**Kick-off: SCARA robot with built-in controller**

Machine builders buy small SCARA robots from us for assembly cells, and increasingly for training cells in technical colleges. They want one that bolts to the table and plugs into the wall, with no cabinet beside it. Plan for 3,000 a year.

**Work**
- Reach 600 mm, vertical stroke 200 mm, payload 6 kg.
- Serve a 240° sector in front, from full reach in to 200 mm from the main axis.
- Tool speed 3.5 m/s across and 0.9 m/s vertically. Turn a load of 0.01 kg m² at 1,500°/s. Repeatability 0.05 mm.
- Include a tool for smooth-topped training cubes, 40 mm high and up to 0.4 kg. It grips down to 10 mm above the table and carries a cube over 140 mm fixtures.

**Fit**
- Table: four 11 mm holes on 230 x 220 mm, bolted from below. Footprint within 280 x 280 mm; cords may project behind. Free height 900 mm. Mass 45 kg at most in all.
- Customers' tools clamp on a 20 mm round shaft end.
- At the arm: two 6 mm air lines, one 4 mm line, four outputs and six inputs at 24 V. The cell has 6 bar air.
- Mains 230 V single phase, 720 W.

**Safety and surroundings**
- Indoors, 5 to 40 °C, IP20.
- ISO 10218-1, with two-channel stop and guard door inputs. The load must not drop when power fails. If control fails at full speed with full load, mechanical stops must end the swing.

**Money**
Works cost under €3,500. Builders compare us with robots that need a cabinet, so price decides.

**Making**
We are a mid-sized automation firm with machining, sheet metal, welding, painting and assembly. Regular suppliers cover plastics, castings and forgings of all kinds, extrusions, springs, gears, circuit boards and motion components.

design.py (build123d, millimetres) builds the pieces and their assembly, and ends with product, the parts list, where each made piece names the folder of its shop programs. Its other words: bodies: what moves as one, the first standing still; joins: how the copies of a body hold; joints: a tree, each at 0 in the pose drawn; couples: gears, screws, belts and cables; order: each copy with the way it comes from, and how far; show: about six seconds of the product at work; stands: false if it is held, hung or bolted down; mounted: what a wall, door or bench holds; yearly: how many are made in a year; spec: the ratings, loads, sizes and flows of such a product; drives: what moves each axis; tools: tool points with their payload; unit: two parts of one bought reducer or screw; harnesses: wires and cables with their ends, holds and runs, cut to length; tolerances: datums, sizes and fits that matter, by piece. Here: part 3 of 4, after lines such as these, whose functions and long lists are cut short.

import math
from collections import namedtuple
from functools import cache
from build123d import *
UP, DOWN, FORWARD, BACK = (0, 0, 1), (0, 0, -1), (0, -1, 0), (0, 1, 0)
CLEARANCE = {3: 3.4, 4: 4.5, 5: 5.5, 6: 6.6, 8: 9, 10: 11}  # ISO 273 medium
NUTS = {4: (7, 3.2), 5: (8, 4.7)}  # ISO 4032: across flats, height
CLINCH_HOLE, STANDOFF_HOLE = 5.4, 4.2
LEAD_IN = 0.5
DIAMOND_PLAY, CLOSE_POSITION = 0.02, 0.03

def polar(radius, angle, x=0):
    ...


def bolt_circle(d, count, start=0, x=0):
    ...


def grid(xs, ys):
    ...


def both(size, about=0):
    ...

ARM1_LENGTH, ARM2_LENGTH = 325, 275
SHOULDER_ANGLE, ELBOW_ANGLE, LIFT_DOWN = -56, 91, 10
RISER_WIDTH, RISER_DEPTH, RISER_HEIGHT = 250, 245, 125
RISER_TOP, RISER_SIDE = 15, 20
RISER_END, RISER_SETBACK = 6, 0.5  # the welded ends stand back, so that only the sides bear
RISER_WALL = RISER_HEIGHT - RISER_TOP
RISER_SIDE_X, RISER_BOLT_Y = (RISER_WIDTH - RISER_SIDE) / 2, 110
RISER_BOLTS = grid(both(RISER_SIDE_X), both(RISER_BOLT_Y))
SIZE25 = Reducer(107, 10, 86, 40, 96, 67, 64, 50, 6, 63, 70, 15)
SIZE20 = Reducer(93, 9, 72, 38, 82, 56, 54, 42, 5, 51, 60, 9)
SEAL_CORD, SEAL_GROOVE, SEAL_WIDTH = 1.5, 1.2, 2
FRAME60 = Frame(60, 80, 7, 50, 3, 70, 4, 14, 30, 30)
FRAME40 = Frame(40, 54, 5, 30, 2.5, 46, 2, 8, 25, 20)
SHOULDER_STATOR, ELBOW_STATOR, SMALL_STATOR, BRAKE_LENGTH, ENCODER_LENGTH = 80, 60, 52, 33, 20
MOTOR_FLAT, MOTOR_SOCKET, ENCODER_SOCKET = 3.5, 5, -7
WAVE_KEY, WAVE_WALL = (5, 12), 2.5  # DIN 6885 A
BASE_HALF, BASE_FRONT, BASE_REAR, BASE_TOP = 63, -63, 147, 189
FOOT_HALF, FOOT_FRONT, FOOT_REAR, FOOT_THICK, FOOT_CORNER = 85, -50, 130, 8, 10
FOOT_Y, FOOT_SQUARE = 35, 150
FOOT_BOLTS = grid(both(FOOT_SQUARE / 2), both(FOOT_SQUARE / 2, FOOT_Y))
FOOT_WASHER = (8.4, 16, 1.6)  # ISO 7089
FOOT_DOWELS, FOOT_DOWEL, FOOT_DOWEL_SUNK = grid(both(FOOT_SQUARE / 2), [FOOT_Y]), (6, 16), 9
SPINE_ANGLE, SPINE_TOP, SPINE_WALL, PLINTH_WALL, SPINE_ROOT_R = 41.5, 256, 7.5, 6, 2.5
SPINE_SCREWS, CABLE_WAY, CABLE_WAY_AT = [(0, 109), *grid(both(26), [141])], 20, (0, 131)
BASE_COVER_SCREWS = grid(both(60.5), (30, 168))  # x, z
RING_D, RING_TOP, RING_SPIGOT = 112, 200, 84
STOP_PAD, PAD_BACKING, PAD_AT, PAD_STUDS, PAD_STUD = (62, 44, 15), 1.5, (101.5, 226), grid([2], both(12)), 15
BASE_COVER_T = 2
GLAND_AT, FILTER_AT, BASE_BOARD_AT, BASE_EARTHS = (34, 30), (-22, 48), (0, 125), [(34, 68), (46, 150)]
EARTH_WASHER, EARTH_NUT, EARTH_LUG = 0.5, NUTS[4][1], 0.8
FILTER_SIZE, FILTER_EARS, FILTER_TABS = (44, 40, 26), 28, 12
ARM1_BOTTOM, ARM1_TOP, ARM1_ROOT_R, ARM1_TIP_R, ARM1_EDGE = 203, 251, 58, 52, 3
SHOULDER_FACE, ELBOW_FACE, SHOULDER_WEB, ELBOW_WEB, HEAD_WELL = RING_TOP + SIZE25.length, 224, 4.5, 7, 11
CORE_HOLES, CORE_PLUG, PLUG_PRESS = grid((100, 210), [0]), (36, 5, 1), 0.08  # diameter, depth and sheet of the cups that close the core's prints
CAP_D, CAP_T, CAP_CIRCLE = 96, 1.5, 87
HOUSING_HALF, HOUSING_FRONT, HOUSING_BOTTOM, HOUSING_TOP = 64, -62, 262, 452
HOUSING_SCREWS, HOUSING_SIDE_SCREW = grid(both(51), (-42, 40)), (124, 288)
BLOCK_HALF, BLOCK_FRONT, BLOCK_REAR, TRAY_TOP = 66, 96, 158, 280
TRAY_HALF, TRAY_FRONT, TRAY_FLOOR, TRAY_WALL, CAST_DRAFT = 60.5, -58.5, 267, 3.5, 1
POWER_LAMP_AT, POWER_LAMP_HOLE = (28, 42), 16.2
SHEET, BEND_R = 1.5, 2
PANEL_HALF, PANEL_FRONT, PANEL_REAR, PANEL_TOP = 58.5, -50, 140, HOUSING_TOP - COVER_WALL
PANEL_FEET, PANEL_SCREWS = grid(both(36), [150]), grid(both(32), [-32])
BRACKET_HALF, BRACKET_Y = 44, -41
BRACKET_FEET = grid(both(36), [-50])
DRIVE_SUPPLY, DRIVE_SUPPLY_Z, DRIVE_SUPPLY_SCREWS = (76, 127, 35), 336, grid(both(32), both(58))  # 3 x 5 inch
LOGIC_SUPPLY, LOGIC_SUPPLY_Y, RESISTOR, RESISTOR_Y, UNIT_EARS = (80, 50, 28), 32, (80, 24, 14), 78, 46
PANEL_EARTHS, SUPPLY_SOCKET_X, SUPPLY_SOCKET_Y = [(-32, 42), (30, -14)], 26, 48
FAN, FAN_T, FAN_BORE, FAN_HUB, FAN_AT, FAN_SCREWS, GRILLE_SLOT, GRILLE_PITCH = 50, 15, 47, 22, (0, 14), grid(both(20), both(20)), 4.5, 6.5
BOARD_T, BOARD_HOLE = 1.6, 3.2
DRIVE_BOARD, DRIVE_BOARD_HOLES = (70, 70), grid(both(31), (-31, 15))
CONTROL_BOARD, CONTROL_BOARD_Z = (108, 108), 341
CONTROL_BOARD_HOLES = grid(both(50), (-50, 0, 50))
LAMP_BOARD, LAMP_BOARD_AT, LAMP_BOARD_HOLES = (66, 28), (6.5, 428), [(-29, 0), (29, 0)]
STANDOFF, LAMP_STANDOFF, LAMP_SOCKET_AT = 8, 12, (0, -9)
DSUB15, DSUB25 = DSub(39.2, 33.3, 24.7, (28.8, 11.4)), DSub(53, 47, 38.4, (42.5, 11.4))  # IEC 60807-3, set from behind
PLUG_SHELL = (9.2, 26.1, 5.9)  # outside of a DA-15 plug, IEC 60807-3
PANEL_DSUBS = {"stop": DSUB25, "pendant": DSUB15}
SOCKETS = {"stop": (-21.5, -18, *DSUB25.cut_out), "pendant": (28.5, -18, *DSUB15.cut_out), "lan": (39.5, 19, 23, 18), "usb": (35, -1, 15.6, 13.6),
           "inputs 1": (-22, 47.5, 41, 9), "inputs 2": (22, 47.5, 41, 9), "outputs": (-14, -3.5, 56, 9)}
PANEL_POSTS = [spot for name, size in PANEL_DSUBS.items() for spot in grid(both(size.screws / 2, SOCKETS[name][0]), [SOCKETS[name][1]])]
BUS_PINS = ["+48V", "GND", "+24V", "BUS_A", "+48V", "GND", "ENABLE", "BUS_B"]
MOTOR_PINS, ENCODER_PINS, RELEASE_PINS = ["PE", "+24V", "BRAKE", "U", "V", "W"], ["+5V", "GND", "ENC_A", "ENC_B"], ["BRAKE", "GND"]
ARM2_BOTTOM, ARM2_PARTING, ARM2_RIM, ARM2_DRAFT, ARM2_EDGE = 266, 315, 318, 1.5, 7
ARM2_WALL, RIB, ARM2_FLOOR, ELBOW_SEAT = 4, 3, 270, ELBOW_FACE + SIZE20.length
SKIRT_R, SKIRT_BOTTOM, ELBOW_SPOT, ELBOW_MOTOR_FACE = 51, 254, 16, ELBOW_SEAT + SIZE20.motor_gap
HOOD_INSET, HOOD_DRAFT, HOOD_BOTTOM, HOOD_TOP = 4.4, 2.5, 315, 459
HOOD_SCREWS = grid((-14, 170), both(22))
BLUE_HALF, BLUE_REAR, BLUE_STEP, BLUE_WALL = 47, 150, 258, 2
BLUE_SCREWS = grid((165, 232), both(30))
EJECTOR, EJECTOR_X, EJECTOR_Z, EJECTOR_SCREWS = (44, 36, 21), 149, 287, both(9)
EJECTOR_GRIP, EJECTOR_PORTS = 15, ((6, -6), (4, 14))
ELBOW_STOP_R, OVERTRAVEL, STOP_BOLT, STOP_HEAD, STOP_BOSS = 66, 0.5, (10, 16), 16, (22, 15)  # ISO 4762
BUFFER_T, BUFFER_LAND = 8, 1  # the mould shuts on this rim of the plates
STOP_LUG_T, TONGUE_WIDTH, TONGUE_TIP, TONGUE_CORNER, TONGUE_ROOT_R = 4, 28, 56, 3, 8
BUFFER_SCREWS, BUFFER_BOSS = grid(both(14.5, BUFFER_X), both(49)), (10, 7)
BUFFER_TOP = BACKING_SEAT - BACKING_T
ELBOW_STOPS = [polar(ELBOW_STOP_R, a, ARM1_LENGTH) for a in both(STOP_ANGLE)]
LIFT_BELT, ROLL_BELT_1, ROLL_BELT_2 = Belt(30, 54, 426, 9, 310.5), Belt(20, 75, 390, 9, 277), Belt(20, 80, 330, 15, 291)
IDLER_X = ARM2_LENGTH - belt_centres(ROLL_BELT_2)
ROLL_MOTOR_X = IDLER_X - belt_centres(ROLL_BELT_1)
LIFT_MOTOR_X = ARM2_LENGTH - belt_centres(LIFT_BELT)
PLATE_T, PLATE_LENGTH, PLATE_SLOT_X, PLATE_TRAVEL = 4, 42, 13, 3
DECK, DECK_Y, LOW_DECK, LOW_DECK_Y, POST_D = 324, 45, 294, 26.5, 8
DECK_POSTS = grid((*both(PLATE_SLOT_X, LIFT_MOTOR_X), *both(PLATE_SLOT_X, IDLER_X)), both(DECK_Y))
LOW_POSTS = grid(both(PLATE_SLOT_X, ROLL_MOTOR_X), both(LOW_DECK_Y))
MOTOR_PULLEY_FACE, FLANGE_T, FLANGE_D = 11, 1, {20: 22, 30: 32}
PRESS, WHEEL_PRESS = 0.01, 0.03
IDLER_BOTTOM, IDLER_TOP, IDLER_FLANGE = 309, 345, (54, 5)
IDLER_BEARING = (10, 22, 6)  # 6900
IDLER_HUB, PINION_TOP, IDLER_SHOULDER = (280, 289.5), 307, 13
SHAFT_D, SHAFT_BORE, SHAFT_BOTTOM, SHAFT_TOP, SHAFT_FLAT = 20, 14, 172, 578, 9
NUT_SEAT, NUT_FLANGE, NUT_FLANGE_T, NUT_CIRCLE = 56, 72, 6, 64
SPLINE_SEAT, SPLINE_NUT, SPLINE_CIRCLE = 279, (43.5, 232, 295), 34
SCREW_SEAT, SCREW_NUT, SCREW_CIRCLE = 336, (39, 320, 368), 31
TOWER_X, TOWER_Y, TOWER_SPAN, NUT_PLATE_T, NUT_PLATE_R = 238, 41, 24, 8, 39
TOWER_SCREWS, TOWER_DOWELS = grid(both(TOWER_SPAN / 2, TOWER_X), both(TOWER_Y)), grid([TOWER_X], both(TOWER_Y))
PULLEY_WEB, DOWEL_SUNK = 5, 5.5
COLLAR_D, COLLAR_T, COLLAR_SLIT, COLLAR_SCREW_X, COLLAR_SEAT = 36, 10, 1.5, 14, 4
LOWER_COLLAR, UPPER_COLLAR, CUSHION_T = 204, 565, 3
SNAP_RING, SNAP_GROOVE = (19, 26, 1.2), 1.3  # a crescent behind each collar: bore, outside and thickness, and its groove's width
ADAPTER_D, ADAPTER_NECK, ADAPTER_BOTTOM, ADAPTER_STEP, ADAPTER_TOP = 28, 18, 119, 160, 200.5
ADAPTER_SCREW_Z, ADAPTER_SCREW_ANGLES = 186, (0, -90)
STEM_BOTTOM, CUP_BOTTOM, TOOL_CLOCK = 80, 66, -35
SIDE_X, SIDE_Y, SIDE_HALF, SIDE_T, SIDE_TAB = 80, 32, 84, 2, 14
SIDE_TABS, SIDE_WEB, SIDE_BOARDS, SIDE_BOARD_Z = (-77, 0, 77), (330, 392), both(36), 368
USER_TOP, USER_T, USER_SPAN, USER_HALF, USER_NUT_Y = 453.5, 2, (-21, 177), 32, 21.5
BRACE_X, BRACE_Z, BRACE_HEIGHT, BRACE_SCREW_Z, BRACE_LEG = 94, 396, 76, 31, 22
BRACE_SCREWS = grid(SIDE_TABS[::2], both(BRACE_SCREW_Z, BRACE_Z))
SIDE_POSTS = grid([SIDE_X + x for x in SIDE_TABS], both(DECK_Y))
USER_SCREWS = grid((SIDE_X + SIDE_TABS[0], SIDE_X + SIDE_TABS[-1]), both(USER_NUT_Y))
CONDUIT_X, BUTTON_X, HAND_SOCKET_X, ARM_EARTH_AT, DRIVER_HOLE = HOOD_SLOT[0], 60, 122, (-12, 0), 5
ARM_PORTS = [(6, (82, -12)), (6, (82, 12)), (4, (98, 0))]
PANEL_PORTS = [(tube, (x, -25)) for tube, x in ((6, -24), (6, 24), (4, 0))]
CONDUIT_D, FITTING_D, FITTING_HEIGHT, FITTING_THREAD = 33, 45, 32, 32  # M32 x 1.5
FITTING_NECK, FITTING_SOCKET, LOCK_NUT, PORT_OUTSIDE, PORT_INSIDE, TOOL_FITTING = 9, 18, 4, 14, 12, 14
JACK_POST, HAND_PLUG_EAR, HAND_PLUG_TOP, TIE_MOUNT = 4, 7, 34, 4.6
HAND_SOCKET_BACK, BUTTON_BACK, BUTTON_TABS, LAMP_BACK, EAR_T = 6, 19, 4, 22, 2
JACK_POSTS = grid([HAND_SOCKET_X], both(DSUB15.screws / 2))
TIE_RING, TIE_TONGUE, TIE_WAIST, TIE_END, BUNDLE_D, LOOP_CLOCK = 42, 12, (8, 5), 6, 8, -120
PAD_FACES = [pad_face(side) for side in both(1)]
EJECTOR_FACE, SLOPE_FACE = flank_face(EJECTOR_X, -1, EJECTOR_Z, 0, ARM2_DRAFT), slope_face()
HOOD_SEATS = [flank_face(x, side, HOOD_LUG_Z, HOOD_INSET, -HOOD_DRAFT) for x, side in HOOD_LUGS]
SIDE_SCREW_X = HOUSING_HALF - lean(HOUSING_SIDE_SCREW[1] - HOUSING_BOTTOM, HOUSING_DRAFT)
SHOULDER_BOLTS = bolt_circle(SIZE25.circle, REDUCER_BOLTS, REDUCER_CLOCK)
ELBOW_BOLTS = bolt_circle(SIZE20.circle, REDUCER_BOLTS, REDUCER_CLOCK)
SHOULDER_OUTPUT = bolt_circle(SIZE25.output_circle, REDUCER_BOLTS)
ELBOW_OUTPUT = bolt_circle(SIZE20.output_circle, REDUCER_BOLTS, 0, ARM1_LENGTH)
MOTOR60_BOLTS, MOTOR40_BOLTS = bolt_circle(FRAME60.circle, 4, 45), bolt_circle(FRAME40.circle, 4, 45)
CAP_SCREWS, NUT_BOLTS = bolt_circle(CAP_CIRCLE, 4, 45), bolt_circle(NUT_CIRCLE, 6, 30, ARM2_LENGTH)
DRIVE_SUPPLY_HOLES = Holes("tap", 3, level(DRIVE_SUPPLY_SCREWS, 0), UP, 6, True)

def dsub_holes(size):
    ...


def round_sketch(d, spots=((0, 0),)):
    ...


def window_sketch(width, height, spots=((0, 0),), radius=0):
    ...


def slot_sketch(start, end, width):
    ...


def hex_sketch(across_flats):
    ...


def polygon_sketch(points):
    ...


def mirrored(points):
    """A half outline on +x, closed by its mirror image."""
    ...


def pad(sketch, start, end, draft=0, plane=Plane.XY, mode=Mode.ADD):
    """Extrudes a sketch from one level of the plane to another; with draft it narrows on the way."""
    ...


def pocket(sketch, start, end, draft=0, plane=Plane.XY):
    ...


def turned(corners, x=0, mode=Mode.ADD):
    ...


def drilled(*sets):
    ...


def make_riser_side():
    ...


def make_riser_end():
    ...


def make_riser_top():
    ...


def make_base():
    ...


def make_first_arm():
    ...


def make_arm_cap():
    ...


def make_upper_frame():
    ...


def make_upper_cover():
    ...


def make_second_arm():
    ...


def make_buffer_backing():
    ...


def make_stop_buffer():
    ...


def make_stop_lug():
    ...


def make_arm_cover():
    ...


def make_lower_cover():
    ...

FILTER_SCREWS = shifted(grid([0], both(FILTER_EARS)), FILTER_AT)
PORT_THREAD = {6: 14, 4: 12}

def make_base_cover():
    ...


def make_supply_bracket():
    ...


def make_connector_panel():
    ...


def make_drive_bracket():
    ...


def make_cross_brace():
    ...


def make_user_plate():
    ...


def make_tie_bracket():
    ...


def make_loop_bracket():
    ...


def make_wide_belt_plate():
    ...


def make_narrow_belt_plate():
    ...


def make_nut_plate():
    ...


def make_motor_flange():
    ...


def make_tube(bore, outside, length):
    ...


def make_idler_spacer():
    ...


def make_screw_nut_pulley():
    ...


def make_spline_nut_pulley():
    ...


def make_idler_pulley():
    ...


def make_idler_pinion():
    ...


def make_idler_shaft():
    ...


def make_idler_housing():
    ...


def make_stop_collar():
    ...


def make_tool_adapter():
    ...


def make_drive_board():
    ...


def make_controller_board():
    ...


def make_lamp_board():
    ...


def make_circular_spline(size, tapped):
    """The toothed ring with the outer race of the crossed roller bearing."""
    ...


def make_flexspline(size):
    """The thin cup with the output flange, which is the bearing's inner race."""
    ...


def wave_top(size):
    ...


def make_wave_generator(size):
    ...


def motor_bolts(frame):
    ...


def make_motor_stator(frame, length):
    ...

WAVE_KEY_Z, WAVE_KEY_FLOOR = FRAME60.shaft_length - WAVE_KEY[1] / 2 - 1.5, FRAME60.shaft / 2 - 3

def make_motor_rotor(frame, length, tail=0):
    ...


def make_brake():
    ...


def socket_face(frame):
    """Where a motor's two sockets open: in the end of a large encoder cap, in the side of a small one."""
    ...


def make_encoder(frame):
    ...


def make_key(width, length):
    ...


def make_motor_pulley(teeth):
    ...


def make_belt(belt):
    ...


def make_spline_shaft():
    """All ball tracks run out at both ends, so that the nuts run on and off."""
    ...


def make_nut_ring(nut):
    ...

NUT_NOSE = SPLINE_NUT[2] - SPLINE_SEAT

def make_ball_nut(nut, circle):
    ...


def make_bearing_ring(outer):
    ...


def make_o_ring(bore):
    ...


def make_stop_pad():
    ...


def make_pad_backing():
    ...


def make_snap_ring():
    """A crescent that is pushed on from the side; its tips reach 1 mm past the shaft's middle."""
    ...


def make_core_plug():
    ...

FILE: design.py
# ---- Bought fittings and electrics; a panel part's origin is the panel's outer face
def make_conduit_fitting():
    rim = FITTING_D / 2
    with BuildPart() as fitting:
        turned([(0, 0), (rim, 0), (rim, 6, 1), (rim - 3, 6), (rim - 3, 9), (rim, 9, 1), (rim, FITTING_HEIGHT, 2), (0, FITTING_HEIGHT)])
        pocket(round_sketch(3, bolt_circle(FITTING_D + 1.5, 12, 15)), 9, FITTING_HEIGHT)  # grip flutes
        pad(round_sketch(FITTING_THREAD), 0, -FITTING_NECK)
        pocket(round_sketch(CONDUIT_D + 0.8), FITTING_HEIGHT, FITTING_HEIGHT - FITTING_SOCKET)
        pocket(round_sketch(26), FITTING_HEIGHT, -FITTING_NECK)
    return fitting.part


def make_lock_nut(thread, across_flats):
    with BuildPart() as nut:
        pad(hex_sketch(across_flats), 0, -LOCK_NUT)
        pocket(round_sketch(thread), 0, -LOCK_NUT)
    return nut.part


def make_air_port(tube):
    thread = PORT_THREAD[tube]
    with BuildPart() as port:
        pad(hex_sketch(thread + 2), 0, 4)
        pad(round_sketch(thread), 0, -PORT_INSIDE)
        pad(round_sketch(tube + 5), 4, PORT_OUTSIDE)
        pocket(round_sketch(tube), PORT_OUTSIDE, -PORT_INSIDE)
    return port.part


def make_lamp_holder():
    with BuildPart() as holder:
        turned([(0, -LAMP_BACK), (8, -LAMP_BACK), (8, 0), (14, 0), (14, 5, 1), (13, 5), (13, 14, 1), (10, 14), (10, 10), (0, 10)])
    return holder.part


def make_lamp_lens():
    with BuildPart() as lens:
        pad(round_sketch(22), 14, 24, 5)
        fillet(lens.edges().group_by(Axis.Z)[-1], 2)
        pad(round_sketch(20), 14, 10)
        pocket(round_sketch(17), 10, 22)
    return lens.part


def make_push_button():
    with BuildPart() as button:
        turned([(0, -14), (4.75, -14), (4.75, -USER_T), (3.5, -USER_T), (3.5, 5), (2, 5), (2, 9), (0, 9)])
        pad(window_sketch(2, 0.6, grid(both(BUTTON_TABS / 2), both(BUTTON_TABS / 2))), -14, -BUTTON_BACK)
    return button.part


def make_dsub_socket(size, back, pegs=0):
    """Set from behind: its origin is the sheet's inner face."""
    with BuildPart() as socket:
        pad(window_sketch(12.5, size.flange, radius=1), 0, -1)
        pad(window_sketch(7.9, size.shell, radius=2.5), 0, 6)
        pad(window_sketch(10.5, size.shell + 2.3, radius=2), -1, -back)
        for d, reach in ((5.5, back), (BOARD_HOLE - 0.1, back + pegs)):
            pad(round_sketch(d, grid([0], both(size.screws / 2))), -1, -reach)
        drilled(dsub_holes(size))
    return socket.part


def make_fan():
    with BuildPart() as fan:
        pad(window_sketch(FAN, FAN, radius=4), 0, FAN_T)
        pocket(round_sketch(FAN_BORE), 0, FAN_T)
        pocket(round_sketch(CLEARANCE[4], FAN_SCREWS), 0, FAN_T)
        pad(round_sketch(FAN_HUB), 2, FAN_T)
        for spot in bolt_circle(FAN_BORE, 4, 45):  # struts
            pad(slot_sketch((0, 0), spot, 2), FAN_T - 2, FAN_T)
        with Locations((0, 0, FAN_T / 2)), PolarLocations((FAN_BORE + FAN_HUB) / 4 - 1, 7):  # blades
            Box((FAN_BORE - FAN_HUB) / 2, 11, 0.8, rotation=(45, 0, 0))
    return fan.part


def make_tie_mount():
    with BuildPart() as mount:
        pad(window_sketch(19, 19, radius=2), 0, 1.2)
        pad(window_sketch(5, 9), 1.2, TIE_MOUNT)
        pocket(window_sketch(5, 5.5), 1.2, TIE_MOUNT - 1.2)
    return mount.part


def make_jack_post():
    with BuildPart() as post:
        pad(hex_sketch(5), 0, JACK_POST)
        turned([(0, -6), (1.5, -6, 0.3), (1.5, 0), (0, 0)])
        pocket(round_sketch(3), JACK_POST, 0.4)
    return post.part


def make_hand_plug():
    with BuildPart() as hood:
        pad(window_sketch(15, 39.4, radius=2), JACK_POST, HAND_PLUG_EAR)
        pad(polygon_sketch(mirrored([(13, HAND_PLUG_EAR), (13, 20), (6, HAND_PLUG_TOP - 4)])), *both(7.5), plane=Plane.YZ)
        pad(round_sketch(8), HAND_PLUG_TOP - 4, HAND_PLUG_TOP)
        width, length, depth = PLUG_SHELL
        pad(window_sketch(width, length, radius=3), JACK_POST, JACK_POST - depth)
        pocket(window_sketch(8.3, DSUB15.shell + 0.5, radius=2.6), JACK_POST - depth, JACK_POST + 0.2)
        pocket(round_sketch(CLEARANCE[3], grid([0], both(DSUB15.screws / 2))), JACK_POST, HAND_PLUG_EAR)
    return hood.part


def make_gland():
    with BuildPart() as gland:
        pad(hex_sketch(19), 0, 3.5)
        turned([(4, -8), (8, -8), (8, 0), (7.6, 0), (7.6, 5.5), (10.6, 5.5), (10.6, 19), (7.6, 25), (4, 25)])
        pocket(round_sketch(8), -8, 25)
    return gland.part


def make_eared_unit(size, ears):
    """A closed unit with a mounting ear at each end."""
    length, width, height = size
    with BuildPart() as unit:
        pad(window_sketch(length, width, radius=2), 0, height)
        pad(window_sketch(2 * ears + 10, 14, radius=3), 0, EAR_T)
        pocket(round_sketch(CLEARANCE[4], grid(both(ears), [0])), 0, EAR_T)
    return unit.part


def make_mains_filter():
    with BuildPart() as unit:
        add(make_eared_unit(FILTER_SIZE, FILTER_EARS))
        tabs = grid(both(FILTER_TABS), both(FILTER_TABS / 2))
        pad(window_sketch(0.8, 6.3, tabs), FILTER_SIZE[2], FILTER_SIZE[2] + 8)  # DIN 46244
    return unit.part


def make_logic_supply():
    with BuildPart() as unit:
        add(make_eared_unit(LOGIC_SUPPLY, UNIT_EARS))
        for x, size in ((SUPPLY_SOCKET_X, (12.4, 9)), (-SUPPLY_SOCKET_X, (10.3, 6.2))):  # JST VH 3 and XH 3
            pocket(window_sketch(*size, [(x, 0)]), LOGIC_SUPPLY[2], LOGIC_SUPPLY[2] - 7.5)
    return unit.part

def make_drive_supply():
    width, length, height = DRIVE_SUPPLY
    with BuildPart() as supply:
        pad(window_sketch(width, length, radius=2), 0, height)
        pocket(window_sketch(3, 70, grid(range(-28, 29, 7), [0])), height, height - 2)  # cooling slots
        with Locations((0, 0, height)):
            add(make_fan())
        for x, width in ((-SUPPLY_SOCKET_X, 12.4), (SUPPLY_SOCKET_X, 16.3)):  # JST VH 3 and VH 4
            pocket(window_sketch(width, 9, [(x, SUPPLY_SOCKET_Y)]), height, height - 7.5)
        drilled(DRIVE_SUPPLY_HOLES)
    return supply.part


def make_ejector():
    length, height, width = EJECTOR
    with BuildPart() as ejector:
        pad(window_sketch(length, height), 0, width)
        fillet(ejector.edges(), 1.5)
        pocket(round_sketch(CLEARANCE[3], grid([0], EJECTOR_SCREWS)), 0, width)
        pocket(round_sketch(6.5, grid([0], EJECTOR_SCREWS)), EJECTOR_GRIP, width)
        for tube, x in EJECTOR_PORTS:
            pad(round_sketch(tube + 4, [(x, width / 2)]), -height / 2, -height / 2 - 3, plane=Plane.XZ)
            pocket(round_sketch(tube, [(x, width / 2)]), -height / 2 - 3, -8, plane=Plane.XZ)
    return ejector.part


def make_tool_fitting():
    with BuildPart() as fitting:
        turned([(1.25, -4), (2.5, -4), (2.5, 0), (4.5, 0), (4.5, TOOL_FITTING, LEAD_IN), (2, TOOL_FITTING), (2, 4), (1.25, 4)])
    return fitting.part


def make_cup_stem():
    foot = STEM_BOTTOM - ADAPTER_BOTTOM
    with BuildPart() as stem:
        turned([(1.25, 6), (2.5, 6), (2.5, 0), (4.5, 0), (4.5, -18), (6, -23), (6, foot + 7), (2.5, foot + 7), (2.5, foot + 2), (1.25, foot + 2)])
    return stem.part


def make_cup_nipple():
    with BuildPart() as nipple:
        pad(hex_sketch(13), 0, 7)
        turned([(0, 0), (2.5, 0), (2.5, -3), (3.2, -3), (2.5, -5), (0, -5)])
        pocket(round_sketch(5), 7, 1)
        pocket(round_sketch(2.5), 1, -5)
    return nipple.part


def make_suction_cup():
    lip = CUP_BOTTOM - STEM_BOTTOM
    with BuildPart() as cup:
        turned([(2.5, 0), (6.5, 0), (6.5, -6), (15, lip + 0.8), (15, lip), (14, lip), (4.5, -7.5), (4.5, -3), (2.5, -3)])
    return cup.part


# ---- Standard fasteners
def make_cap_screw(d, length):
    head, key = {3: (5.5, 2.5), 4: (7, 3), 5: (8.5, 4), 6: (10, 5), 8: (13, 6), 10: (16, 8)}[d]  # ISO 4762
    with BuildPart() as screw:
        turned([(0, -length), (d / 2, -length, min(0.12 * d, 0.6)), (d / 2, 0), (head / 2, 0), (head / 2, d, d / 10), (0, d)])
        pocket(hex_sketch(key), d, 0.45 * d)
    return screw.part


def make_button_screw(d, length):
    head, height, key = {3: (5.7, 1.65, 2), 4: (7.6, 2.2, 2.5)}[d]  # ISO 7380
    with BuildPart() as screw:
        turned([(0, -length), (d / 2, -length, 0.12 * d), (d / 2, 0), (head / 2, 0), (head / 2, 0.15 * height), (0.45 * head, 0.4 * height), (0.21 * head, height), (0, height)])
        pocket(hex_sketch(key), height, 0.4 * height)
    return screw.part


def make_set_screw(d, length):
    with BuildPart() as screw:
        turned([(0, -length), (d / 2, -length, 0.12 * d), (d / 2, 0), (0, 0)])
        pocket(hex_sketch(d / 2), 0, -0.39 * length)
    return screw.part


def make_dowel(d, length):
    with BuildPart() as dowel:
        turned([(0, 0), (d / 2, 0, d / 10), (d / 2, length, d / 10), (0, length)])
    return dowel.part


def make_diamond_pin(d, length, sunk):
    """Its two narrow lands take up 0.045 of error in the distance to the round dowel."""
    shank, head = (d + PRESS) / 2, (d - DIAMOND_PLAY) / 2
    with BuildPart() as pin:
        turned([(0, 0), (shank, 0, 0.4), (shank, sunk), (head, sunk), (head, length, 0.4), (0, length)])
        for side in both(d):  # relieved toward the round dowel
            pocket(polygon_sketch([(0, 0.35 * side), *mirrored([(d / 2, 0.1 * side), (d / 2, side)])]), sunk, length)
    return pin.part


def make_nut(d):
    flats, height = NUTS[d]
    with BuildPart() as nut:
        turned([(d / 2, 0), (flats / 2, 0), (0.585 * flats, d / 10), (0.585 * flats, height - d / 10), (flats / 2, height), (d / 2, height)])
        pad(hex_sketch(flats), 0, height, mode=Mode.INTERSECT)
    return nut.part


def make_clinch_nut():
    with BuildPart() as nut:
        turned([(2, -0.9), (CLINCH_HOLE / 2, -0.9), (CLINCH_HOLE / 2, 0), (3.95, 0), (3.95, 2), (2, 2)])
    return nut.part


# ---- Where things stand
def at(frame, spots, z=0, turn=Location()):
    return [frame * Pos(x, y, z) * turn for x, y in spots]


FLIP, OUTWARD = Rot(180, 0, 0), Rot(0, 90, 0)
RISER = Pos(0, FOOT_Y, 0)
BASE = Pos(0, 0, RISER_HEIGHT)
ARM1 = BASE * Rot(0, 0, SHOULDER_ANGLE - 90)
ARM1_TIP = ARM1 * Pos(ARM1_LENGTH, 0)
ARM2 = ARM1_TIP * Rot(0, 0, ELBOW_ANGLE)
QUILL = ARM2 * Pos(ARM2_LENGTH, 0)
TOOL = QUILL * Rot(0, 0, TOOL_CLOCK)
SHOULDER_UNIT, ELBOW_UNIT = BASE * Pos(0, 0, RING_TOP), ARM2 * Pos(0, 0, ELBOW_SEAT) * Rot(0, 180, 0)
SHOULDER_MOTOR, ELBOW_MOTOR = SHOULDER_UNIT * Pos(0, 0, -SIZE25.motor_gap), ELBOW_UNIT * Pos(0, 0, -SIZE20.motor_gap)
LIFT_MOTOR = ARM2 * Pos(LIFT_MOTOR_X, 0, DECK + PLATE_T) * FLIP
ROLL_MOTOR = ARM2 * Pos(ROLL_MOTOR_X, 0, LOW_DECK + PLATE_T) * Rot(0, 0, 90) * FLIP
ENCODERS = [SHOULDER_MOTOR * Pos(0, 0, -SHOULDER_STATOR), ELBOW_MOTOR * Pos(0, 0, -ELBOW_STATOR),
            *(motor * Pos(0, 0, -SMALL_STATOR - BRAKE_LENGTH) for motor in (LIFT_MOTOR, ROLL_MOTOR))]
WAVE_ENDS = [SHOULDER_UNIT * Pos(0, 0, wave_top(SIZE25)), ELBOW_UNIT * Pos(0, 0, wave_top(SIZE20))]
LIFT_PULLEY = ARM2 * Pos(LIFT_MOTOR_X, 0, LIFT_BELT.z - 1)
ROLL_PULLEY = ARM2 * Pos(ROLL_MOTOR_X, 0, ROLL_BELT_1.z - 1) * Rot(0, 0, 90)
IDLER = ARM2 * Pos(IDLER_X, 0)
IDLER_BEARINGS = [IDLER * Pos(0, 0, z) for z in (IDLER_BOTTOM, IDLER_TOP - IDLER_BEARING[2])]
SPLINE_UNIT, SCREW_UNIT = QUILL * Pos(0, 0, SPLINE_SEAT) * FLIP, QUILL * Pos(0, 0, SCREW_SEAT)
SPLINE_NOSE, SCREW_NOSE = (unit * Pos(0, 0, -NUT_NOSE) * FLIP for unit in (SPLINE_UNIT, SCREW_UNIT))
COLLARS = [QUILL * Pos(0, 0, z) * Rot(0, 0, -15) for z in (LOWER_COLLAR, UPPER_COLLAR)]
SNAP_RINGS = [TOOL * Pos(0, 0, z) * Rot(0, 0, a) for z, a in ((LOWER_COLLAR - SNAP_RING[2], 75), (UPPER_COLLAR + COLLAR_T, 285))]  # they open over the screw track
ADAPTER_SCREWS = [TOOL * Rot(0, 0, a) * Pos(ADAPTER_D / 2, 0, ADAPTER_SCREW_Z) * OUTWARD for a in ADAPTER_SCREW_ANGLES]
CAPS = [ARM1 * Pos(0, 0, ARM1_TOP), ARM1_TIP * Pos(0, 0, ARM1_BOTTOM) * FLIP]
BASE_COVER = BASE * Location(Plane.XZ.offset(-BASE_REAR - BASE_COVER_T))
FILTER = BASE_COVER * Pos(*FILTER_AT, BASE_COVER_T) * Rot(0, 0, 90)
PANEL_ROOF, USER_PLATE = BASE * Pos(0, 0, PANEL_TOP), ARM2 * Pos(0, 0, USER_TOP)
CONTROL_WALL = BASE * Location(Plane.XZ.offset(-PANEL_REAR)) * Pos(0, CONTROL_BOARD_Z)
LAMP_WALL = BASE * Location(Plane.XZ.offset(-BRACKET_Y)) * Pos(*LAMP_BOARD_AT)
SUPPLY_WALL = BASE * Location(Plane((0, BRACKET_Y, DRIVE_SUPPLY_Z), (-1, 0, 0), BACK))
LOGIC_SEAT, RESISTOR_SEAT = (BASE * Pos(0, y, TRAY_FLOOR) for y in (LOGIC_SUPPLY_Y, RESISTOR_Y))
SIDES = [ARM2 * Pos(SIDE_X, 0) * Rot(0, 0, angle) for angle in (0, 180)]
BRACE_FIXINGS = [p for side in SIDES for p in at(side * Location(Plane((0, SIDE_Y - SIDE_T / 2, 0), (-1, 0, 0), BACK)), BRACE_SCREWS)]
DRIVE_WALLS = [BASE_COVER * Pos(*BASE_BOARD_AT),  # shoulder, elbow, lift, roll
               *(SIDES[side] * Location(Plane((SIDE_BOARDS[k], SIDE_Y - SIDE_T / 2, SIDE_BOARD_Z), (-1, 0, 0), BACK)) for side, k in ((0, 0), (0, 1), (1, 1)))]
CONDUIT_ENDS = [(PANEL_ROOF * Rot(0, 0, LOOP_CLOCK), SHEET), (USER_PLATE * Pos(CONDUIT_X, 0) * Rot(0, 0, -90), USER_T)]
TIE_BRACKETS = [p * Pos(0, 0, -sheet) for p, sheet in CONDUIT_ENDS]
REAR_DSUBS = {name: CONTROL_WALL * Pos(*SOCKETS[name][:2], SHEET) * FLIP * Rot(0, 0, 90) for name in PANEL_DSUBS}
FAN_SEAT = BASE * Location(SLOPE_FACE) * Pos(*FAN_AT, -SHEET) * FLIP
AIR_PORTS = [*((tube, BASE * Location(SLOPE_FACE) * Pos(*spot), SHEET) for tube, spot in PANEL_PORTS), *((tube, USER_PLATE * Pos(*spot), USER_T) for tube, spot in ARM_PORTS)]
EARTH_POINTS = [*((BASE_COVER * Pos(*spot, BASE_COVER_T), BASE_COVER_T) for spot in BASE_EARTHS), *((PANEL_ROOF * Pos(*spot, -SHEET) * FLIP, SHEET) for spot in PANEL_EARTHS),
                (USER_PLATE * Pos(*ARM_EARTH_AT, -USER_T) * FLIP, USER_T)]
# Serrated washers under these screws cut the paint, and so earth the supply bracket, the upper frame and the base.
PANEL_FIXINGS, COVER_FIXINGS = at(PANEL_ROOF, PANEL_SCREWS) + at(BASE, PANEL_FEET, TRAY_TOP + SHEET), at(BASE_COVER, BASE_COVER_SCREWS, 0, FLIP)
TIE_MOUNTS = [*(SHOULDER_MOTOR * Pos(x, FRAME60.square / 2, -65) * Rot(-90, 0, 0) for x in (10, -10)), LOGIC_SEAT * Pos(-8, 12, LOGIC_SUPPLY[2]), PANEL_ROOF * Pos(46, 12, -SHEET) * FLIP,
              *(ENCODERS[k] * Pos(0, FRAME40.square / 2, -ENCODER_LENGTH / 2) * Rot(-90, 0, 90) for k in (3, 2))]
EJECTOR_SEAT = ARM2 * Location(EJECTOR_FACE)


if __name__ == "__main__":
    cap, button, tube, standoff = cache(make_cap_screw), cache(make_button_screw), cache(make_tube), make_tube(3, STANDOFF_HOLE, STANDOFF)
    one = cache(lambda make, *sizes: make(*sizes))
    assembly = Compound(children=[
        *[RISER * Rot(0, 0, angle) * Location(Plane.YZ.offset(RISER_SIDE_X - RISER_SIDE / 2)) * one(make_riser_side) for angle in (180, 0)],  # Riser side
        *[RISER * Location(Plane.XZ.offset(y - RISER_END / 2)) * one(make_riser_end) for y in both((RISER_DEPTH - RISER_END) / 2)],  # Riser end
        RISER * Pos(0, 0, RISER_WALL) * make_riser_top(),  # Riser top-1
        *[p * cap(10, 30) for p in at(RISER, RISER_BOLTS, RISER_HEIGHT)],  # Riser bolt
        BASE * Pos(*FOOT_DOWELS[0], -FOOT_DOWEL_SUNK) * make_dowel(*FOOT_DOWEL),  # Foot dowel-1
        BASE * Pos(*FOOT_DOWELS[1], -FOOT_DOWEL_SUNK) * Rot(0, 0, 90) * make_diamond_pin(*FOOT_DOWEL, FOOT_DOWEL_SUNK),  # Foot diamond pin-1
        BASE * make_base(),  # Base-1
        *[p * tube(*FOOT_WASHER) for p in at(BASE, FOOT_BOLTS, FOOT_THICK)],  # Foot washer
        *[p * cap(8, 20) for p in at(BASE, FOOT_BOLTS, FOOT_THICK + FOOT_WASHER[2])],  # Foot bolt
        *[BASE * Location(face) * one(make_pad_backing) for face in PAD_FACES],  # Stop pad backing
        *[BASE * Location(face) * one(make_stop_pad) for face in PAD_FACES],  # Stop pad
        *[p * one(make_nut, 5) for face in PAD_FACES for p in at(BASE * Location(face), PAD_STUDS, -SPINE_WALL, FLIP)],  # Stop pad nut

        SHOULDER_UNIT * make_motor_flange(),  # Motor flange-1
        SHOULDER_MOTOR * make_motor_stator(FRAME60, SHOULDER_STATOR),  # Shoulder motor stator-1
        SHOULDER_MOTOR * make_motor_rotor(FRAME60, SHOULDER_STATOR),  # Shoulder motor rotor-1
        ENCODERS[0] * make_encoder(FRAME60),  # Shoulder encoder-1
        *[motor * Pos(0, 0, SEAL_GROOVE / 2) * one(make_o_ring, FRAME60.pilot) for motor in (SHOULDER_MOTOR, ELBOW_MOTOR)],  # Motor O-ring
        *[p * cap(4, 14) for motor in (SHOULDER_MOTOR, ELBOW_MOTOR) for p in at(motor, MOTOR60_BOLTS, -FRAME60.flange_t, FLIP)],  # Large motor screw
        *[motor * Pos(WAVE_KEY_FLOOR, 0, WAVE_KEY_Z) * one(make_key, *WAVE_KEY) for motor in (SHOULDER_MOTOR, ELBOW_MOTOR)],  # Motor key
        SHOULDER_UNIT * make_wave_generator(SIZE25),  # Shoulder wave generator-1
        *[p * tube(5.3, 10, 1) for p in WAVE_ENDS],  # Wave generator washer
        *[p * Pos(0, 0, 1) * cap(5, 12) for p in WAVE_ENDS],  # Wave generator screw
        SHOULDER_UNIT * Pos(0, 0, SEAL_GROOVE / 2) * make_o_ring(SIZE25.seal),  # Shoulder O-ring-1
        SHOULDER_UNIT * make_circular_spline(SIZE25, False),  # Shoulder circular spline-1
        ARM1 * Pos(0, 0, RING_TOP) * make_flexspline(SIZE25),  # Shoulder flexspline-1
        *[p * cap(5, 30) for p in at(SHOULDER_UNIT, SHOULDER_BOLTS, SIZE25.flange_t)],  # Shoulder reducer screw
        ARM1 * make_first_arm(),  # First arm-1
        *[p * one(make_core_plug) for p in at(ARM1, CORE_HOLES, ARM1_BOTTOM + LEAD_IN)],  # Core plug
        *[p * cap(*STOP_BOLT) for p in at(ARM1, ELBOW_STOPS, ARM1_TOP)],  # Stop bolt
        *[p * cap(6, 14) for p in at(ARM1, SHOULDER_OUTPUT, SHOULDER_FACE + SHOULDER_WEB)],  # Shoulder output screw
        *[p * cap(5, 14) for p in at(ARM1, ELBOW_OUTPUT, ELBOW_FACE - ELBOW_WEB, FLIP)],  # Elbow output screw
        *[p * one(make_arm_cap) for p in CAPS],  # Arm cap
        *[p * button(4, 8) for seat in CAPS for p in at(seat, CAP_SCREWS, CAP_T)],  # Arm cap screw

        ARM1_TIP * Pos(0, 0, ELBOW_SEAT) * FLIP * make_flexspline(SIZE20),  # Elbow flexspline-1
        ELBOW_UNIT * make_circular_spline(SIZE20, True),  # Elbow circular spline-1
        ELBOW_UNIT * Pos(0, 0, SEAL_GROOVE / 2) * make_o_ring(SIZE20.seal),  # Elbow O-ring-1
        ARM2 * make_second_arm(),  # Second arm-1
        ARM2 * Pos(0, 0, BUFFER_TOP) * make_buffer_backing(),  # Buffer backing-1
        ARM2 * Pos(0, 0, BUFFER_TOP - BUFFER_T) * make_stop_buffer(),  # Stop buffer-1
        ARM2 * Pos(0, 0, BUFFER_TOP - BUFFER_T - STOP_LUG_T) * make_stop_lug(),  # Stop lug-1
        *[p * cap(5, 12) for p in at(ARM2, BUFFER_SCREWS, BUFFER_TOP, FLIP)],  # Buffer screw, thread lock
        *[p * cap(5, 16) for p in at(ARM2, ELBOW_BOLTS, ELBOW_MOTOR_FACE)],  # Elbow reducer screw
        ELBOW_UNIT * make_wave_generator(SIZE20),  # Elbow wave generator-1
        ELBOW_MOTOR * make_motor_stator(FRAME60, ELBOW_STATOR),  # Elbow motor stator-1
        ELBOW_MOTOR * make_motor_rotor(FRAME60, ELBOW_STATOR),  # Elbow motor rotor-1
        ENCODERS[1] * make_encoder(FRAME60),  # Elbow encoder-1

        SPLINE_UNIT * make_nut_ring(SPLINE_NUT),  # Spline nut bearing-1
        SPLINE_UNIT * make_ball_nut(SPLINE_NUT, SPLINE_CIRCLE),  # Spline nut-1
        SPLINE_NOSE * make_spline_nut_pulley(),  # Spline nut pulley-1
        QUILL * Pos(0, 0, SCREW_SEAT) * make_nut_plate(),  # Nut plate-1
        ARM2 * Pos(*TOWER_DOWELS[0], SCREW_SEAT - DOWEL_SUNK) * make_dowel(4, 12),  # Nut plate dowel-1
        ARM2 * Pos(*TOWER_DOWELS[1], SCREW_SEAT - DOWEL_SUNK) * make_diamond_pin(4, 12, DOWEL_SUNK),  # Diamond pin-1
        *[p * cap(4, 16) for p in at(ARM2, TOWER_SCREWS, SCREW_SEAT + NUT_PLATE_T)],  # Nut plate screw
        SCREW_UNIT * make_nut_ring(SCREW_NUT),  # Screw nut bearing-1
        SCREW_UNIT * make_ball_nut(SCREW_NUT, SCREW_CIRCLE),  # Screw nut-1
        SCREW_NOSE * make_screw_nut_pulley(),  # Screw nut pulley-1
        *[p * cap(4, 14) for unit in (SPLINE_UNIT, SCREW_UNIT) for p in at(unit, bolt_circle(NUT_CIRCLE, 6, 30), -NUT_FLANGE_T, FLIP)],  # Nut flange screw
        *[p * cap(4, 12) for nose, d in ((SPLINE_NOSE, SPLINE_CIRCLE), (SCREW_NOSE, SCREW_CIRCLE)) for p in at(nose, bolt_circle(d, 6), PULLEY_WEB)],  # Nut pulley screw
        TOOL * Pos(0, 0, SHAFT_BOTTOM) * make_spline_shaft(),  # Spline shaft-1
        *[p * one(make_stop_collar) for p in COLLARS],  # Stop collar
        *[p * Pos(COLLAR_SCREW_X, COLLAR_SEAT, COLLAR_T / 2) * Rot(-90, 0, 0) * cap(4, 12) for p in COLLARS],  # Collar screw
        *[QUILL * Pos(0, 0, z) * tube(SHAFT_D - 0.5, COLLAR_D - 2, CUSHION_T) for z in (LOWER_COLLAR + COLLAR_T, UPPER_COLLAR - CUSHION_T)],  # Stop cushion
        *[p * one(make_snap_ring) for p in SNAP_RINGS],  # Snap ring

        IDLER * Pos(0, 0, DECK + PLATE_T) * make_idler_housing(),  # Idler housing-1
        *[p * one(make_bearing_ring, True) for p in IDLER_BEARINGS],  # Idler bearing outer ring
        *[p * one(make_bearing_ring, False) for p in IDLER_BEARINGS],  # Idler bearing inner ring
        IDLER * Pos(0, 0, IDLER_BOTTOM + IDLER_BEARING[2]) * make_idler_spacer(),  # Idler spacer-1
        IDLER * Pos(0, 0, IDLER_HUB[0]) * make_idler_shaft(),  # Idler shaft-1
        IDLER * Pos(0, 0, IDLER_HUB[1]) * make_idler_pinion(),  # Idler pinion-1
        IDLER * Pos(0, 0, IDLER_HUB[0]) * make_idler_pulley(),  # Idler pulley-1
        *[IDLER * Pos(0, 0, z) * tube(4.3, 12, 1) for z in (IDLER_TOP, IDLER_HUB[0] - 1)],  # Idler washer
        *[IDLER * p * cap(4, 8) for p in (Pos(0, 0, IDLER_TOP + 1), Pos(0, 0, IDLER_HUB[0] - 1) * FLIP)],  # Idler end screw
        *[p * cap(4, 10) for p in at(IDLER, MOTOR40_BOLTS, DECK + PLATE_T + IDLER_FLANGE[1])],  # Idler housing screw
        *[ARM2 * Pos(x, 0, DECK) * one(make_wide_belt_plate) for x in (IDLER_X, LIFT_MOTOR_X)],  # Wide belt plate
        ARM2 * Pos(ROLL_MOTOR_X, 0, LOW_DECK) * make_narrow_belt_plate(),  # Narrow belt plate-1
        *[p * cap(4, 12) for p in at(ARM2, DECK_POSTS, DECK + PLATE_T) + at(ARM2, LOW_POSTS, LOW_DECK + PLATE_T)],  # Belt plate screw
        LIFT_MOTOR * make_motor_stator(FRAME40, SMALL_STATOR),  # Lift motor stator-1
        LIFT_MOTOR * make_motor_rotor(FRAME40, SMALL_STATOR, BRAKE_LENGTH),  # Lift motor rotor-1
        LIFT_MOTOR * Pos(0, 0, -SMALL_STATOR) * make_brake(),  # Lift brake-1
        ENCODERS[2] * make_encoder(FRAME40),  # Lift encoder-1
        ROLL_MOTOR * make_motor_stator(FRAME40, SMALL_STATOR),  # Roll motor stator-1
        ROLL_MOTOR * make_motor_rotor(FRAME40, SMALL_STATOR, BRAKE_LENGTH),  # Roll motor rotor-1
        ROLL_MOTOR * Pos(0, 0, -SMALL_STATOR) * make_brake(),  # Roll brake-1
        ENCODERS[3] * make_encoder(FRAME40),  # Roll encoder-1
        *[p * cap(4, 10) for motor in (LIFT_MOTOR, ROLL_MOTOR) for p in at(motor, motor_bolts(FRAME40), -FRAME40.flange_t, FLIP)],  # Small motor screw
        LIFT_PULLEY * make_motor_pulley(LIFT_BELT.small),  # Lift motor pulley-1
        ROLL_PULLEY * make_motor_pulley(ROLL_BELT_1.small),  # Roll motor pulley-1
        *[p * Pos(MOTOR_FLAT + 4, 0, MOTOR_PULLEY_FACE / 2) * OUTWARD * one(make_set_screw, 3, 4) for p in (LIFT_PULLEY, ROLL_PULLEY)],  # Pulley set screw
        ARM2 * Pos(LIFT_MOTOR_X, 0, LIFT_BELT.z) * make_belt(LIFT_BELT),  # Lift belt-1
        ARM2 * Pos(ROLL_MOTOR_X, 0, ROLL_BELT_1.z) * make_belt(ROLL_BELT_1),  # First roll belt-1
        IDLER * Pos(0, 0, ROLL_BELT_2.z) * make_belt(ROLL_BELT_2),  # Second roll belt-1

        *[p * one(make_drive_bracket) for p in SIDES],  # Drive bracket
        *[p * cap(4, 10) for p in at(ARM2, SIDE_POSTS, DECK + SIDE_T)],  # Drive bracket screw
        *[side * Pos(-BRACE_X, 0, BRACE_Z) * OUTWARD * one(make_cross_brace) for side in SIDES],  # Cross brace
        *[p * Pos(0, 0, 2 * SIDE_T) * button(4, 8) for p in BRACE_FIXINGS],  # Brace screw
        *[p * standoff for wall in DRIVE_WALLS for p in at(wall, DRIVE_BOARD_HOLES)],  # Standoff
        *[p * standoff for p in at(CONTROL_WALL, CONTROL_BOARD_HOLES)],  # Standoff
        *[wall * Pos(0, 0, STANDOFF) * one(make_drive_board) for wall in DRIVE_WALLS],  # Drive board
        *[p * button(3, 6) for wall in DRIVE_WALLS for p in at(wall, DRIVE_BOARD_HOLES, STANDOFF + BOARD_T)],  # Board screw
        *[p * button(3, 6) for p in at(CONTROL_WALL, CONTROL_BOARD_HOLES, STANDOFF + BOARD_T) + at(LAMP_WALL, LAMP_BOARD_HOLES, LAMP_STANDOFF + BOARD_T)],  # Board screw
        USER_PLATE * Pos(0, 0, -USER_T) * make_user_plate(),  # User plate-1
        *[p * button(4, 8) for p in at(USER_PLATE, USER_SCREWS)],  # User plate screw
        *[p * one(make_clinch_nut) for p in at(USER_PLATE, USER_SCREWS, -USER_T - SIDE_T, FLIP) + at(USER_PLATE, HOOD_SCREWS, -USER_T, FLIP)],  # Clinch nut
        *[p * one(make_clinch_nut) for p in at(PANEL_ROOF, PANEL_SCREWS, -2 * SHEET, FLIP) + at(PANEL_ROOF, HOUSING_SCREWS, -SHEET, FLIP)],  # Clinch nut
        *[p * Pos(0, 0, -sheet) * FLIP * button(4, 12) for p, sheet in EARTH_POINTS],  # Earth stud
        *[p * tube(4.3, 8, EARTH_WASHER) for p, _ in EARTH_POINTS],  # Earth washer
        *[p * Pos(0, 0, EARTH_WASHER + z) * one(make_nut, 4) for p, _ in EARTH_POINTS for z in (0, EARTH_NUT + EARTH_LUG)],  # Earth nut
        USER_PLATE * Pos(BUTTON_X, 0) * make_push_button(),  # Brake release button-1
        USER_PLATE * Pos(BUTTON_X, 0, LOCK_NUT) * make_lock_nut(7, 10),  # Button nut-1
        USER_PLATE * Pos(HAND_SOCKET_X, 0, -USER_T) * make_dsub_socket(DSUB15, HAND_SOCKET_BACK),  # Hand socket-1
        *[p * one(make_jack_post) for p in at(USER_PLATE, JACK_POSTS) + at(CONTROL_WALL, PANEL_POSTS, 0, FLIP)],  # Jack post
        USER_PLATE * Pos(HAND_SOCKET_X, 0) * make_hand_plug(),  # Hand plug-1
        *[p * button(3, 6) for p in at(USER_PLATE, JACK_POSTS, HAND_PLUG_EAR)],  # Hand plug screw
        *[p * one(make_conduit_fitting) for p, _ in CONDUIT_ENDS],  # Conduit fitting
        TIE_BRACKETS[0] * make_loop_bracket(),  # Loop bracket-1
        TIE_BRACKETS[1] * make_tie_bracket(),  # Tie bracket-1
        *[p * Pos(0, 0, -SHEET) * one(make_lock_nut, FITTING_THREAD, 36) for p in TIE_BRACKETS],  # Conduit lock nut
        *[p * one(make_air_port, 6) for d, p, _ in AIR_PORTS if d == 6],  # Large air port
        *[p * one(make_air_port, 4) for d, p, _ in AIR_PORTS if d == 4],  # Small air port
        *[p * Pos(0, 0, -sheet) * one(make_lock_nut, PORT_THREAD[6], 17) for d, p, sheet in AIR_PORTS if d == 6],  # Large port nut
        *[p * Pos(0, 0, -sheet) * one(make_lock_nut, PORT_THREAD[4], 14) for d, p, sheet in AIR_PORTS if d == 4],  # Small port nut
        ARM2 * make_arm_cover(),  # Arm cover-1
        *[p * button(4, 10) for p in at(ARM2, HOOD_SCREWS, HOOD_TOP) + [ARM2 * Location(seat) for seat in HOOD_SEATS]],  # Arm cover screw
        ARM2 * make_lower_cover(),  # Lower cover-1
        *[p * button(3, 6) for p in at(ARM2, BLUE_SCREWS, ARM2_BOTTOM - BLUE_WALL, FLIP)],  # Lower cover screw

        BASE * make_upper_frame(),  # Upper frame-1
        *[p * cap(5, 14) for p in at(BASE, SPINE_SCREWS, HOUSING_BOTTOM)],  # Upper frame screw
        BASE * make_supply_bracket(),  # Supply bracket-1
        SUPPLY_WALL * make_drive_supply(),  # Drive power supply-1
        *[p * button(3, 6) for p in at(SUPPLY_WALL, DRIVE_SUPPLY_SCREWS, -SHEET, FLIP)],  # Supply screw

        *[p * tube(3, STANDOFF_HOLE, LAMP_STANDOFF) for p in at(LAMP_WALL, LAMP_BOARD_HOLES)],  # Long standoff
        LAMP_WALL * Pos(0, 0, LAMP_STANDOFF) * make_lamp_board(),  # Lamp board-1
        LOGIC_SEAT * make_logic_supply(),  # Logic power supply-1
        RESISTOR_SEAT * make_eared_unit(RESISTOR, UNIT_EARS),  # Braking resistor-1
        *[p * button(4, 6) for p in at(BASE, BRACKET_FEET, TRAY_FLOOR + SHEET) + at(BASE, grid(both(UNIT_EARS), (LOGIC_SUPPLY_Y, RESISTOR_Y)), TRAY_FLOOR + EAR_T)],  # Tray screw
        BASE * make_connector_panel(),  # Connector panel-1
        CONTROL_WALL * Pos(0, 0, STANDOFF) * make_controller_board(),  # Controller board-1
        REAR_DSUBS["stop"] * make_dsub_socket(DSUB25, STANDOFF - SHEET, BOARD_T),  # Stop socket-1
        REAR_DSUBS["pendant"] * make_dsub_socket(DSUB15, STANDOFF - SHEET, BOARD_T),  # Pendant socket-1
        FAN_SEAT * make_fan(),  # Fan-1
        *[p * button(4, 22) for p in at(FAN_SEAT, FAN_SCREWS, -SHEET, FLIP)],  # Fan screw
        *[p * one(make_nut, 4) for p in at(FAN_SEAT, FAN_SCREWS, FAN_T)],  # Fan nut
        *[p * tube(4.3, 8, EARTH_WASHER) for p in PANEL_FIXINGS + COVER_FIXINGS],  # Earth washer
        *[p * Pos(0, 0, EARTH_WASHER) * button(4, 8) for p in PANEL_FIXINGS],  # Panel screw
        PANEL_ROOF * Pos(*POWER_LAMP_AT) * make_lamp_holder(),  # Power lamp-1
        PANEL_ROOF * Pos(*POWER_LAMP_AT) * make_lamp_lens(),  # Power lamp lens-1
        *[p * one(make_lock_nut, 16, 20) for p in (PANEL_ROOF * Pos(*POWER_LAMP_AT, -SHEET), BASE_COVER * Pos(*GLAND_AT, BASE_COVER_T) * FLIP)],  # Lock nut
        BASE * make_upper_cover(),  # Upper cover-1
        *[p * button(4, 8) for p in at(BASE, HOUSING_SCREWS, HOUSING_TOP)],  # Upper cover screw
        *[BASE * Pos(side * SIDE_SCREW_X, *HOUSING_SIDE_SCREW) * Rot(0, side * 90, 0) * button(4, 8) for side in both(1)],  # Upper cover screw
        *[p * one(make_tie_mount) for p in TIE_MOUNTS],  # Tie mount
        BASE_COVER * make_base_cover(),  # Base cover-1
        *[p * Pos(0, 0, EARTH_WASHER) * button(4, 8) for p in COVER_FIXINGS],  # Base cover screw
        BASE_COVER * Pos(*GLAND_AT) * FLIP * make_gland(),  # Mains gland-1
        FILTER * make_mains_filter(),  # Mains filter-1
        *[p * button(4, 6) for p in at(BASE_COVER, FILTER_SCREWS, BASE_COVER_T + EAR_T)],  # Filter screw
        *[p * one(make_clinch_nut) for p in at(BASE_COVER, FILTER_SCREWS, 0, FLIP)],  # Clinch nut
        *[p * FLIP * one(make_clinch_nut) for p in BRACE_FIXINGS],  # Clinch nut

        TOOL * Pos(0, 0, ADAPTER_BOTTOM) * make_tool_adapter(),  # Tool adapter-1
        ADAPTER_SCREWS[0] * make_set_screw(4, ADAPTER_D / 2 - SHAFT_FLAT),  # Adapter set screw-1
        ADAPTER_SCREWS[1] * make_set_screw(4, (ADAPTER_D - SHAFT_D) / 2),  # Short set screw-1
        TOOL * Pos(0, 0, SHAFT_BOTTOM) * make_tool_fitting(),  # Tool fitting-1
        TOOL * Pos(0, 0, ADAPTER_BOTTOM) * make_cup_stem(),  # Cup stem-1
        TOOL * Pos(0, 0, STEM_BOTTOM) * make_cup_nipple(),  # Cup nipple-1
        TOOL * Pos(0, 0, STEM_BOTTOM) * make_suction_cup(),  # Suction cup-1
        EJECTOR_SEAT * make_ejector(),  # Vacuum ejector-1
        *[p * cap(3, 20) for p in at(EJECTOR_SEAT, grid([0], EJECTOR_SCREWS), EJECTOR_GRIP)],  # Ejector screw
    ])


def point(frame, x=0, y=0, z=0):
    return [round(v, 3) for v in (frame * Pos(x, y, z)).position]


def way(frame, direction):
    return [round(v, 6) for v in (frame * Pos(*direction)).position - frame.position]


def copies(piece, *numbers):
    """Names of copies: all up to one number, or from the first number to the second."""
    first, last = (1, *numbers)[-2:]
    return [f"{piece}-{k}" for k in range(first, last + 1)]


# ---- Wiring
# Mains   100-240 V, 7.2 A at most: cord, gland, fused filter, both supplies; earth to base cover, panel and user plate.
#         Each motor's frame is earthed through a screw of its drive board. 0 V meets earth at one link on the controller and nowhere else.
# +48V    drive supply, 12.5 A and 18.7 A for 3 s: through the controller's stop relay and stop MOSFET to the bus. The controller plans its moves
#         within 600 W, so that the mains gives 720 W at most, and keeps the axes' peaks apart. A chopper feeds the braking resistor, whose thermostat drops the relay.
# +24V    logic supply, 2.5 A: controller, drive logic, both brakes and the fan; over a fuse each, the hand, the pendant and the stop circuit with its
#         relay and power lamp. The cell feeds the isolated inputs and outputs itself.
# Drive boards 1 to 4 run shoulder (7.5 A), elbow (5 A), lift and roll (2.6 A) by their motor leads, with up to three times that for the 0.2 s of an
# acceleration, and read the encoders (5 V, RS-485) by their encoder leads. Boards 3 and 4 also switch the brakes, which the release button frees.
# The cell's stop buttons, the guard door and the pendant with its mode key and enabling switch plug into the rear panel. Either channel cuts the bus
# and drops ENABLE by wire, which shorts the motors' windings and closes both brakes: from top speed with 6 kg the shoulder stops in about 25 degrees.
ACROSS = (1, 0, 0)
COLOURS = ["red", "black", "brown", "orange", "yellow", "green", "red", "black", "blue", "violet", "grey", "white", "pink", "brown"]
MAINS, MAINS_AMPS = {"L": "brown", "N": "blue", "PE": "green-yellow"}, 7.2
ARM_WIRED, HOUSING_WIRED = "Board screw-16", "Panel screw-4"


def end(on, by, frame, spot=(0, 0, 0), out=UP, row=ACROSS, **more):
    return {"on": on, "by": by, "at": point(frame, *spot), "out": way(frame, out), "row": way(frame, row), **more}


def plug(board, number, **more):
    return {"board": board, "ref": f"J{number}", **more}


def bus_plug(board, number):
    return plug(board, number, keyed="labelled; all bus sockets are wired alike")


def earth(k, out):
    return end(f"Earth stud-{k + 1}", "ring M4", EARTH_POINTS[k][0], (0, 0, EARTH_WASHER + EARTH_NUT), out, UP)


def hold(frame, spot, along=UP, **by):
    return {**by, "at": point(frame, *spot), "along": way(frame, along)}


def tied(k, bundle, along):
    return hold(TIE_MOUNTS[k], (0, 0, TIE_MOUNT + bundle / 2), along, tie=f"Tie mount-{k + 1}")


def inline(by, frame, spot, out, mate, row=UP):
    return {"by": by, "at": point(frame, *spot), "out": way(frame, out), "row": way(frame, row), "body": "second arm", "mates": mate}


def strain_relief(k, bracket, path):
    tongue, tip = path[-1]
    return hold(TIE_BRACKETS[k], (0, tongue + (SHEET + BUNDLE_D) / 2, tip + TIE_END), DOWN, tie=bracket)


def led(frame, *spots):
    return [point(frame, *spot) for spot in spots]


def straight(a, b, nets, size, amps, colours=COLOURS):
    """Wires from each pin to the same pin."""
    return [[net, f"{a}.{pin}", f"{b}.{pin}", f"{size} {colour}", amps] for pin, (net, colour) in enumerate(zip(nets, colours), 1) if net]


def bus_wires(a, b, amps):
    sizes = {"+48V": ("AWG20 flex red", amps / 2), "GND": ("AWG20 flex black", amps / 2), "+24V": ("AWG22 flex orange", 1), "ENABLE": ("AWG26 flex yellow", 0.01)}
    return [[net, f"{a}.{pin}", f"{b}.{pin}", *sizes[net]] for pin, net in enumerate(BUS_PINS, 1) if net in sizes]


def bus_pair(a, b):
    return {"kind": "2x0.14 twisted robot cable", "d": 2.4, "from": a, "to": b,
            "cores": [[net, *[str(BUS_PINS.index(net) + 1)] * 2, colour, 0.05] for net, colour in (("BUS_A", "white"), ("BUS_B", "blue"))]}


def hose(d, a="a", b="b"):
    return {"kind": "blue PU hose", "d": d, "from": a, "to": b}


def valve_cable(far_pin):
    return {"kind": "2x0.14 cable", "d": 3.5, "from": "a", "to": "b", "cores": [["+24V_IO", "1", "1", "red", 0.05], ["OUT1", "3", far_pin, "black", 0.05]]}


def lead(name, after, a, b, length, onward, wires=(), cables=(), **run):
    """A harness with two ends; onward lists its points, and a tie with the length after it if it has one."""
    return {"name": name, **({"after": after} if after else {}), "ends": {"a": a, "b": b}, "holds": {"tie": step for step in onward if isinstance(step, dict)},
            "runs": [{"via": ["a", length, *("tie" if isinstance(step, dict) else step for step in onward), "b"], **run}], "wires": list(wires), "cables": list(cables)}


def servo_leads(k, axis, frame, size, amps, after, motor_way, encoder_way):
    board, face, brake = f"Drive board-{k + 1}", ENCODERS[k] * Location(socket_face(frame)), frame is FRAME40
    wires = [[net, f"a.{pin}", f"b.{pin}", f"{size} {colour}", amps if net in "UVW" else 0.3]
             for pin, (net, colour) in enumerate(zip(MOTOR_PINS, (MAINS["PE"], "orange", "yellow", "red", "white", "black")), 1) if brake or pin not in (2, 3)]
    return [lead(f"{axis} motor lead", after, plug(board, 3, amps=8.5, keyed=f"labelled {axis}"), end(f"{axis} encoder-1", "Micro-Fit 2x3", face, (MOTOR_SOCKET, 0), amps=8.5),
                 *motor_way, wires, **({"cover": "ties"} if k == 0 else {})),
            lead(f"{axis} encoder lead", after, plug(board, 4, keyed=f"labelled {axis}"), end(f"{axis} encoder-1", "Micro-Fit 2x2", face, (ENCODER_SOCKET, 0)), *encoder_way,
                 straight("a", "b", ENCODER_PINS, "AWG26", 0.1), cover="twisted")]


PORT_NAMES = [f"{size} air port-{k}" for size, k in (("Large", 1), ("Large", 2), ("Small", 1), ("Large", 3), ("Large", 4), ("Small", 2))]
CONDUIT_ARCH = [(319, 530), (303, 576), (274, 616), (243, 642), (210, 659), (159, 666), (108, 660), (69, 643), (38, 616), (18, 578), (10, 542)]  # from the elbow, z
HAND_COUPLING, VALVE_COUPLING, VALVE_SLANT = (92, -27, 423), (140, 28, 493), Vector(0, *polar(1, 25))
HAND_CUPS = {str(pin): point(USER_PLATE, HAND_SOCKET_X + x, 2.74 * y, -USER_T - HAND_SOCKET_BACK)  # IEC 60807-3
             for pin, (x, y) in enumerate([*((-1.42, k - 3.5) for k in range(8)), *((1.42, k - 3) for k in range(6))], 1)}
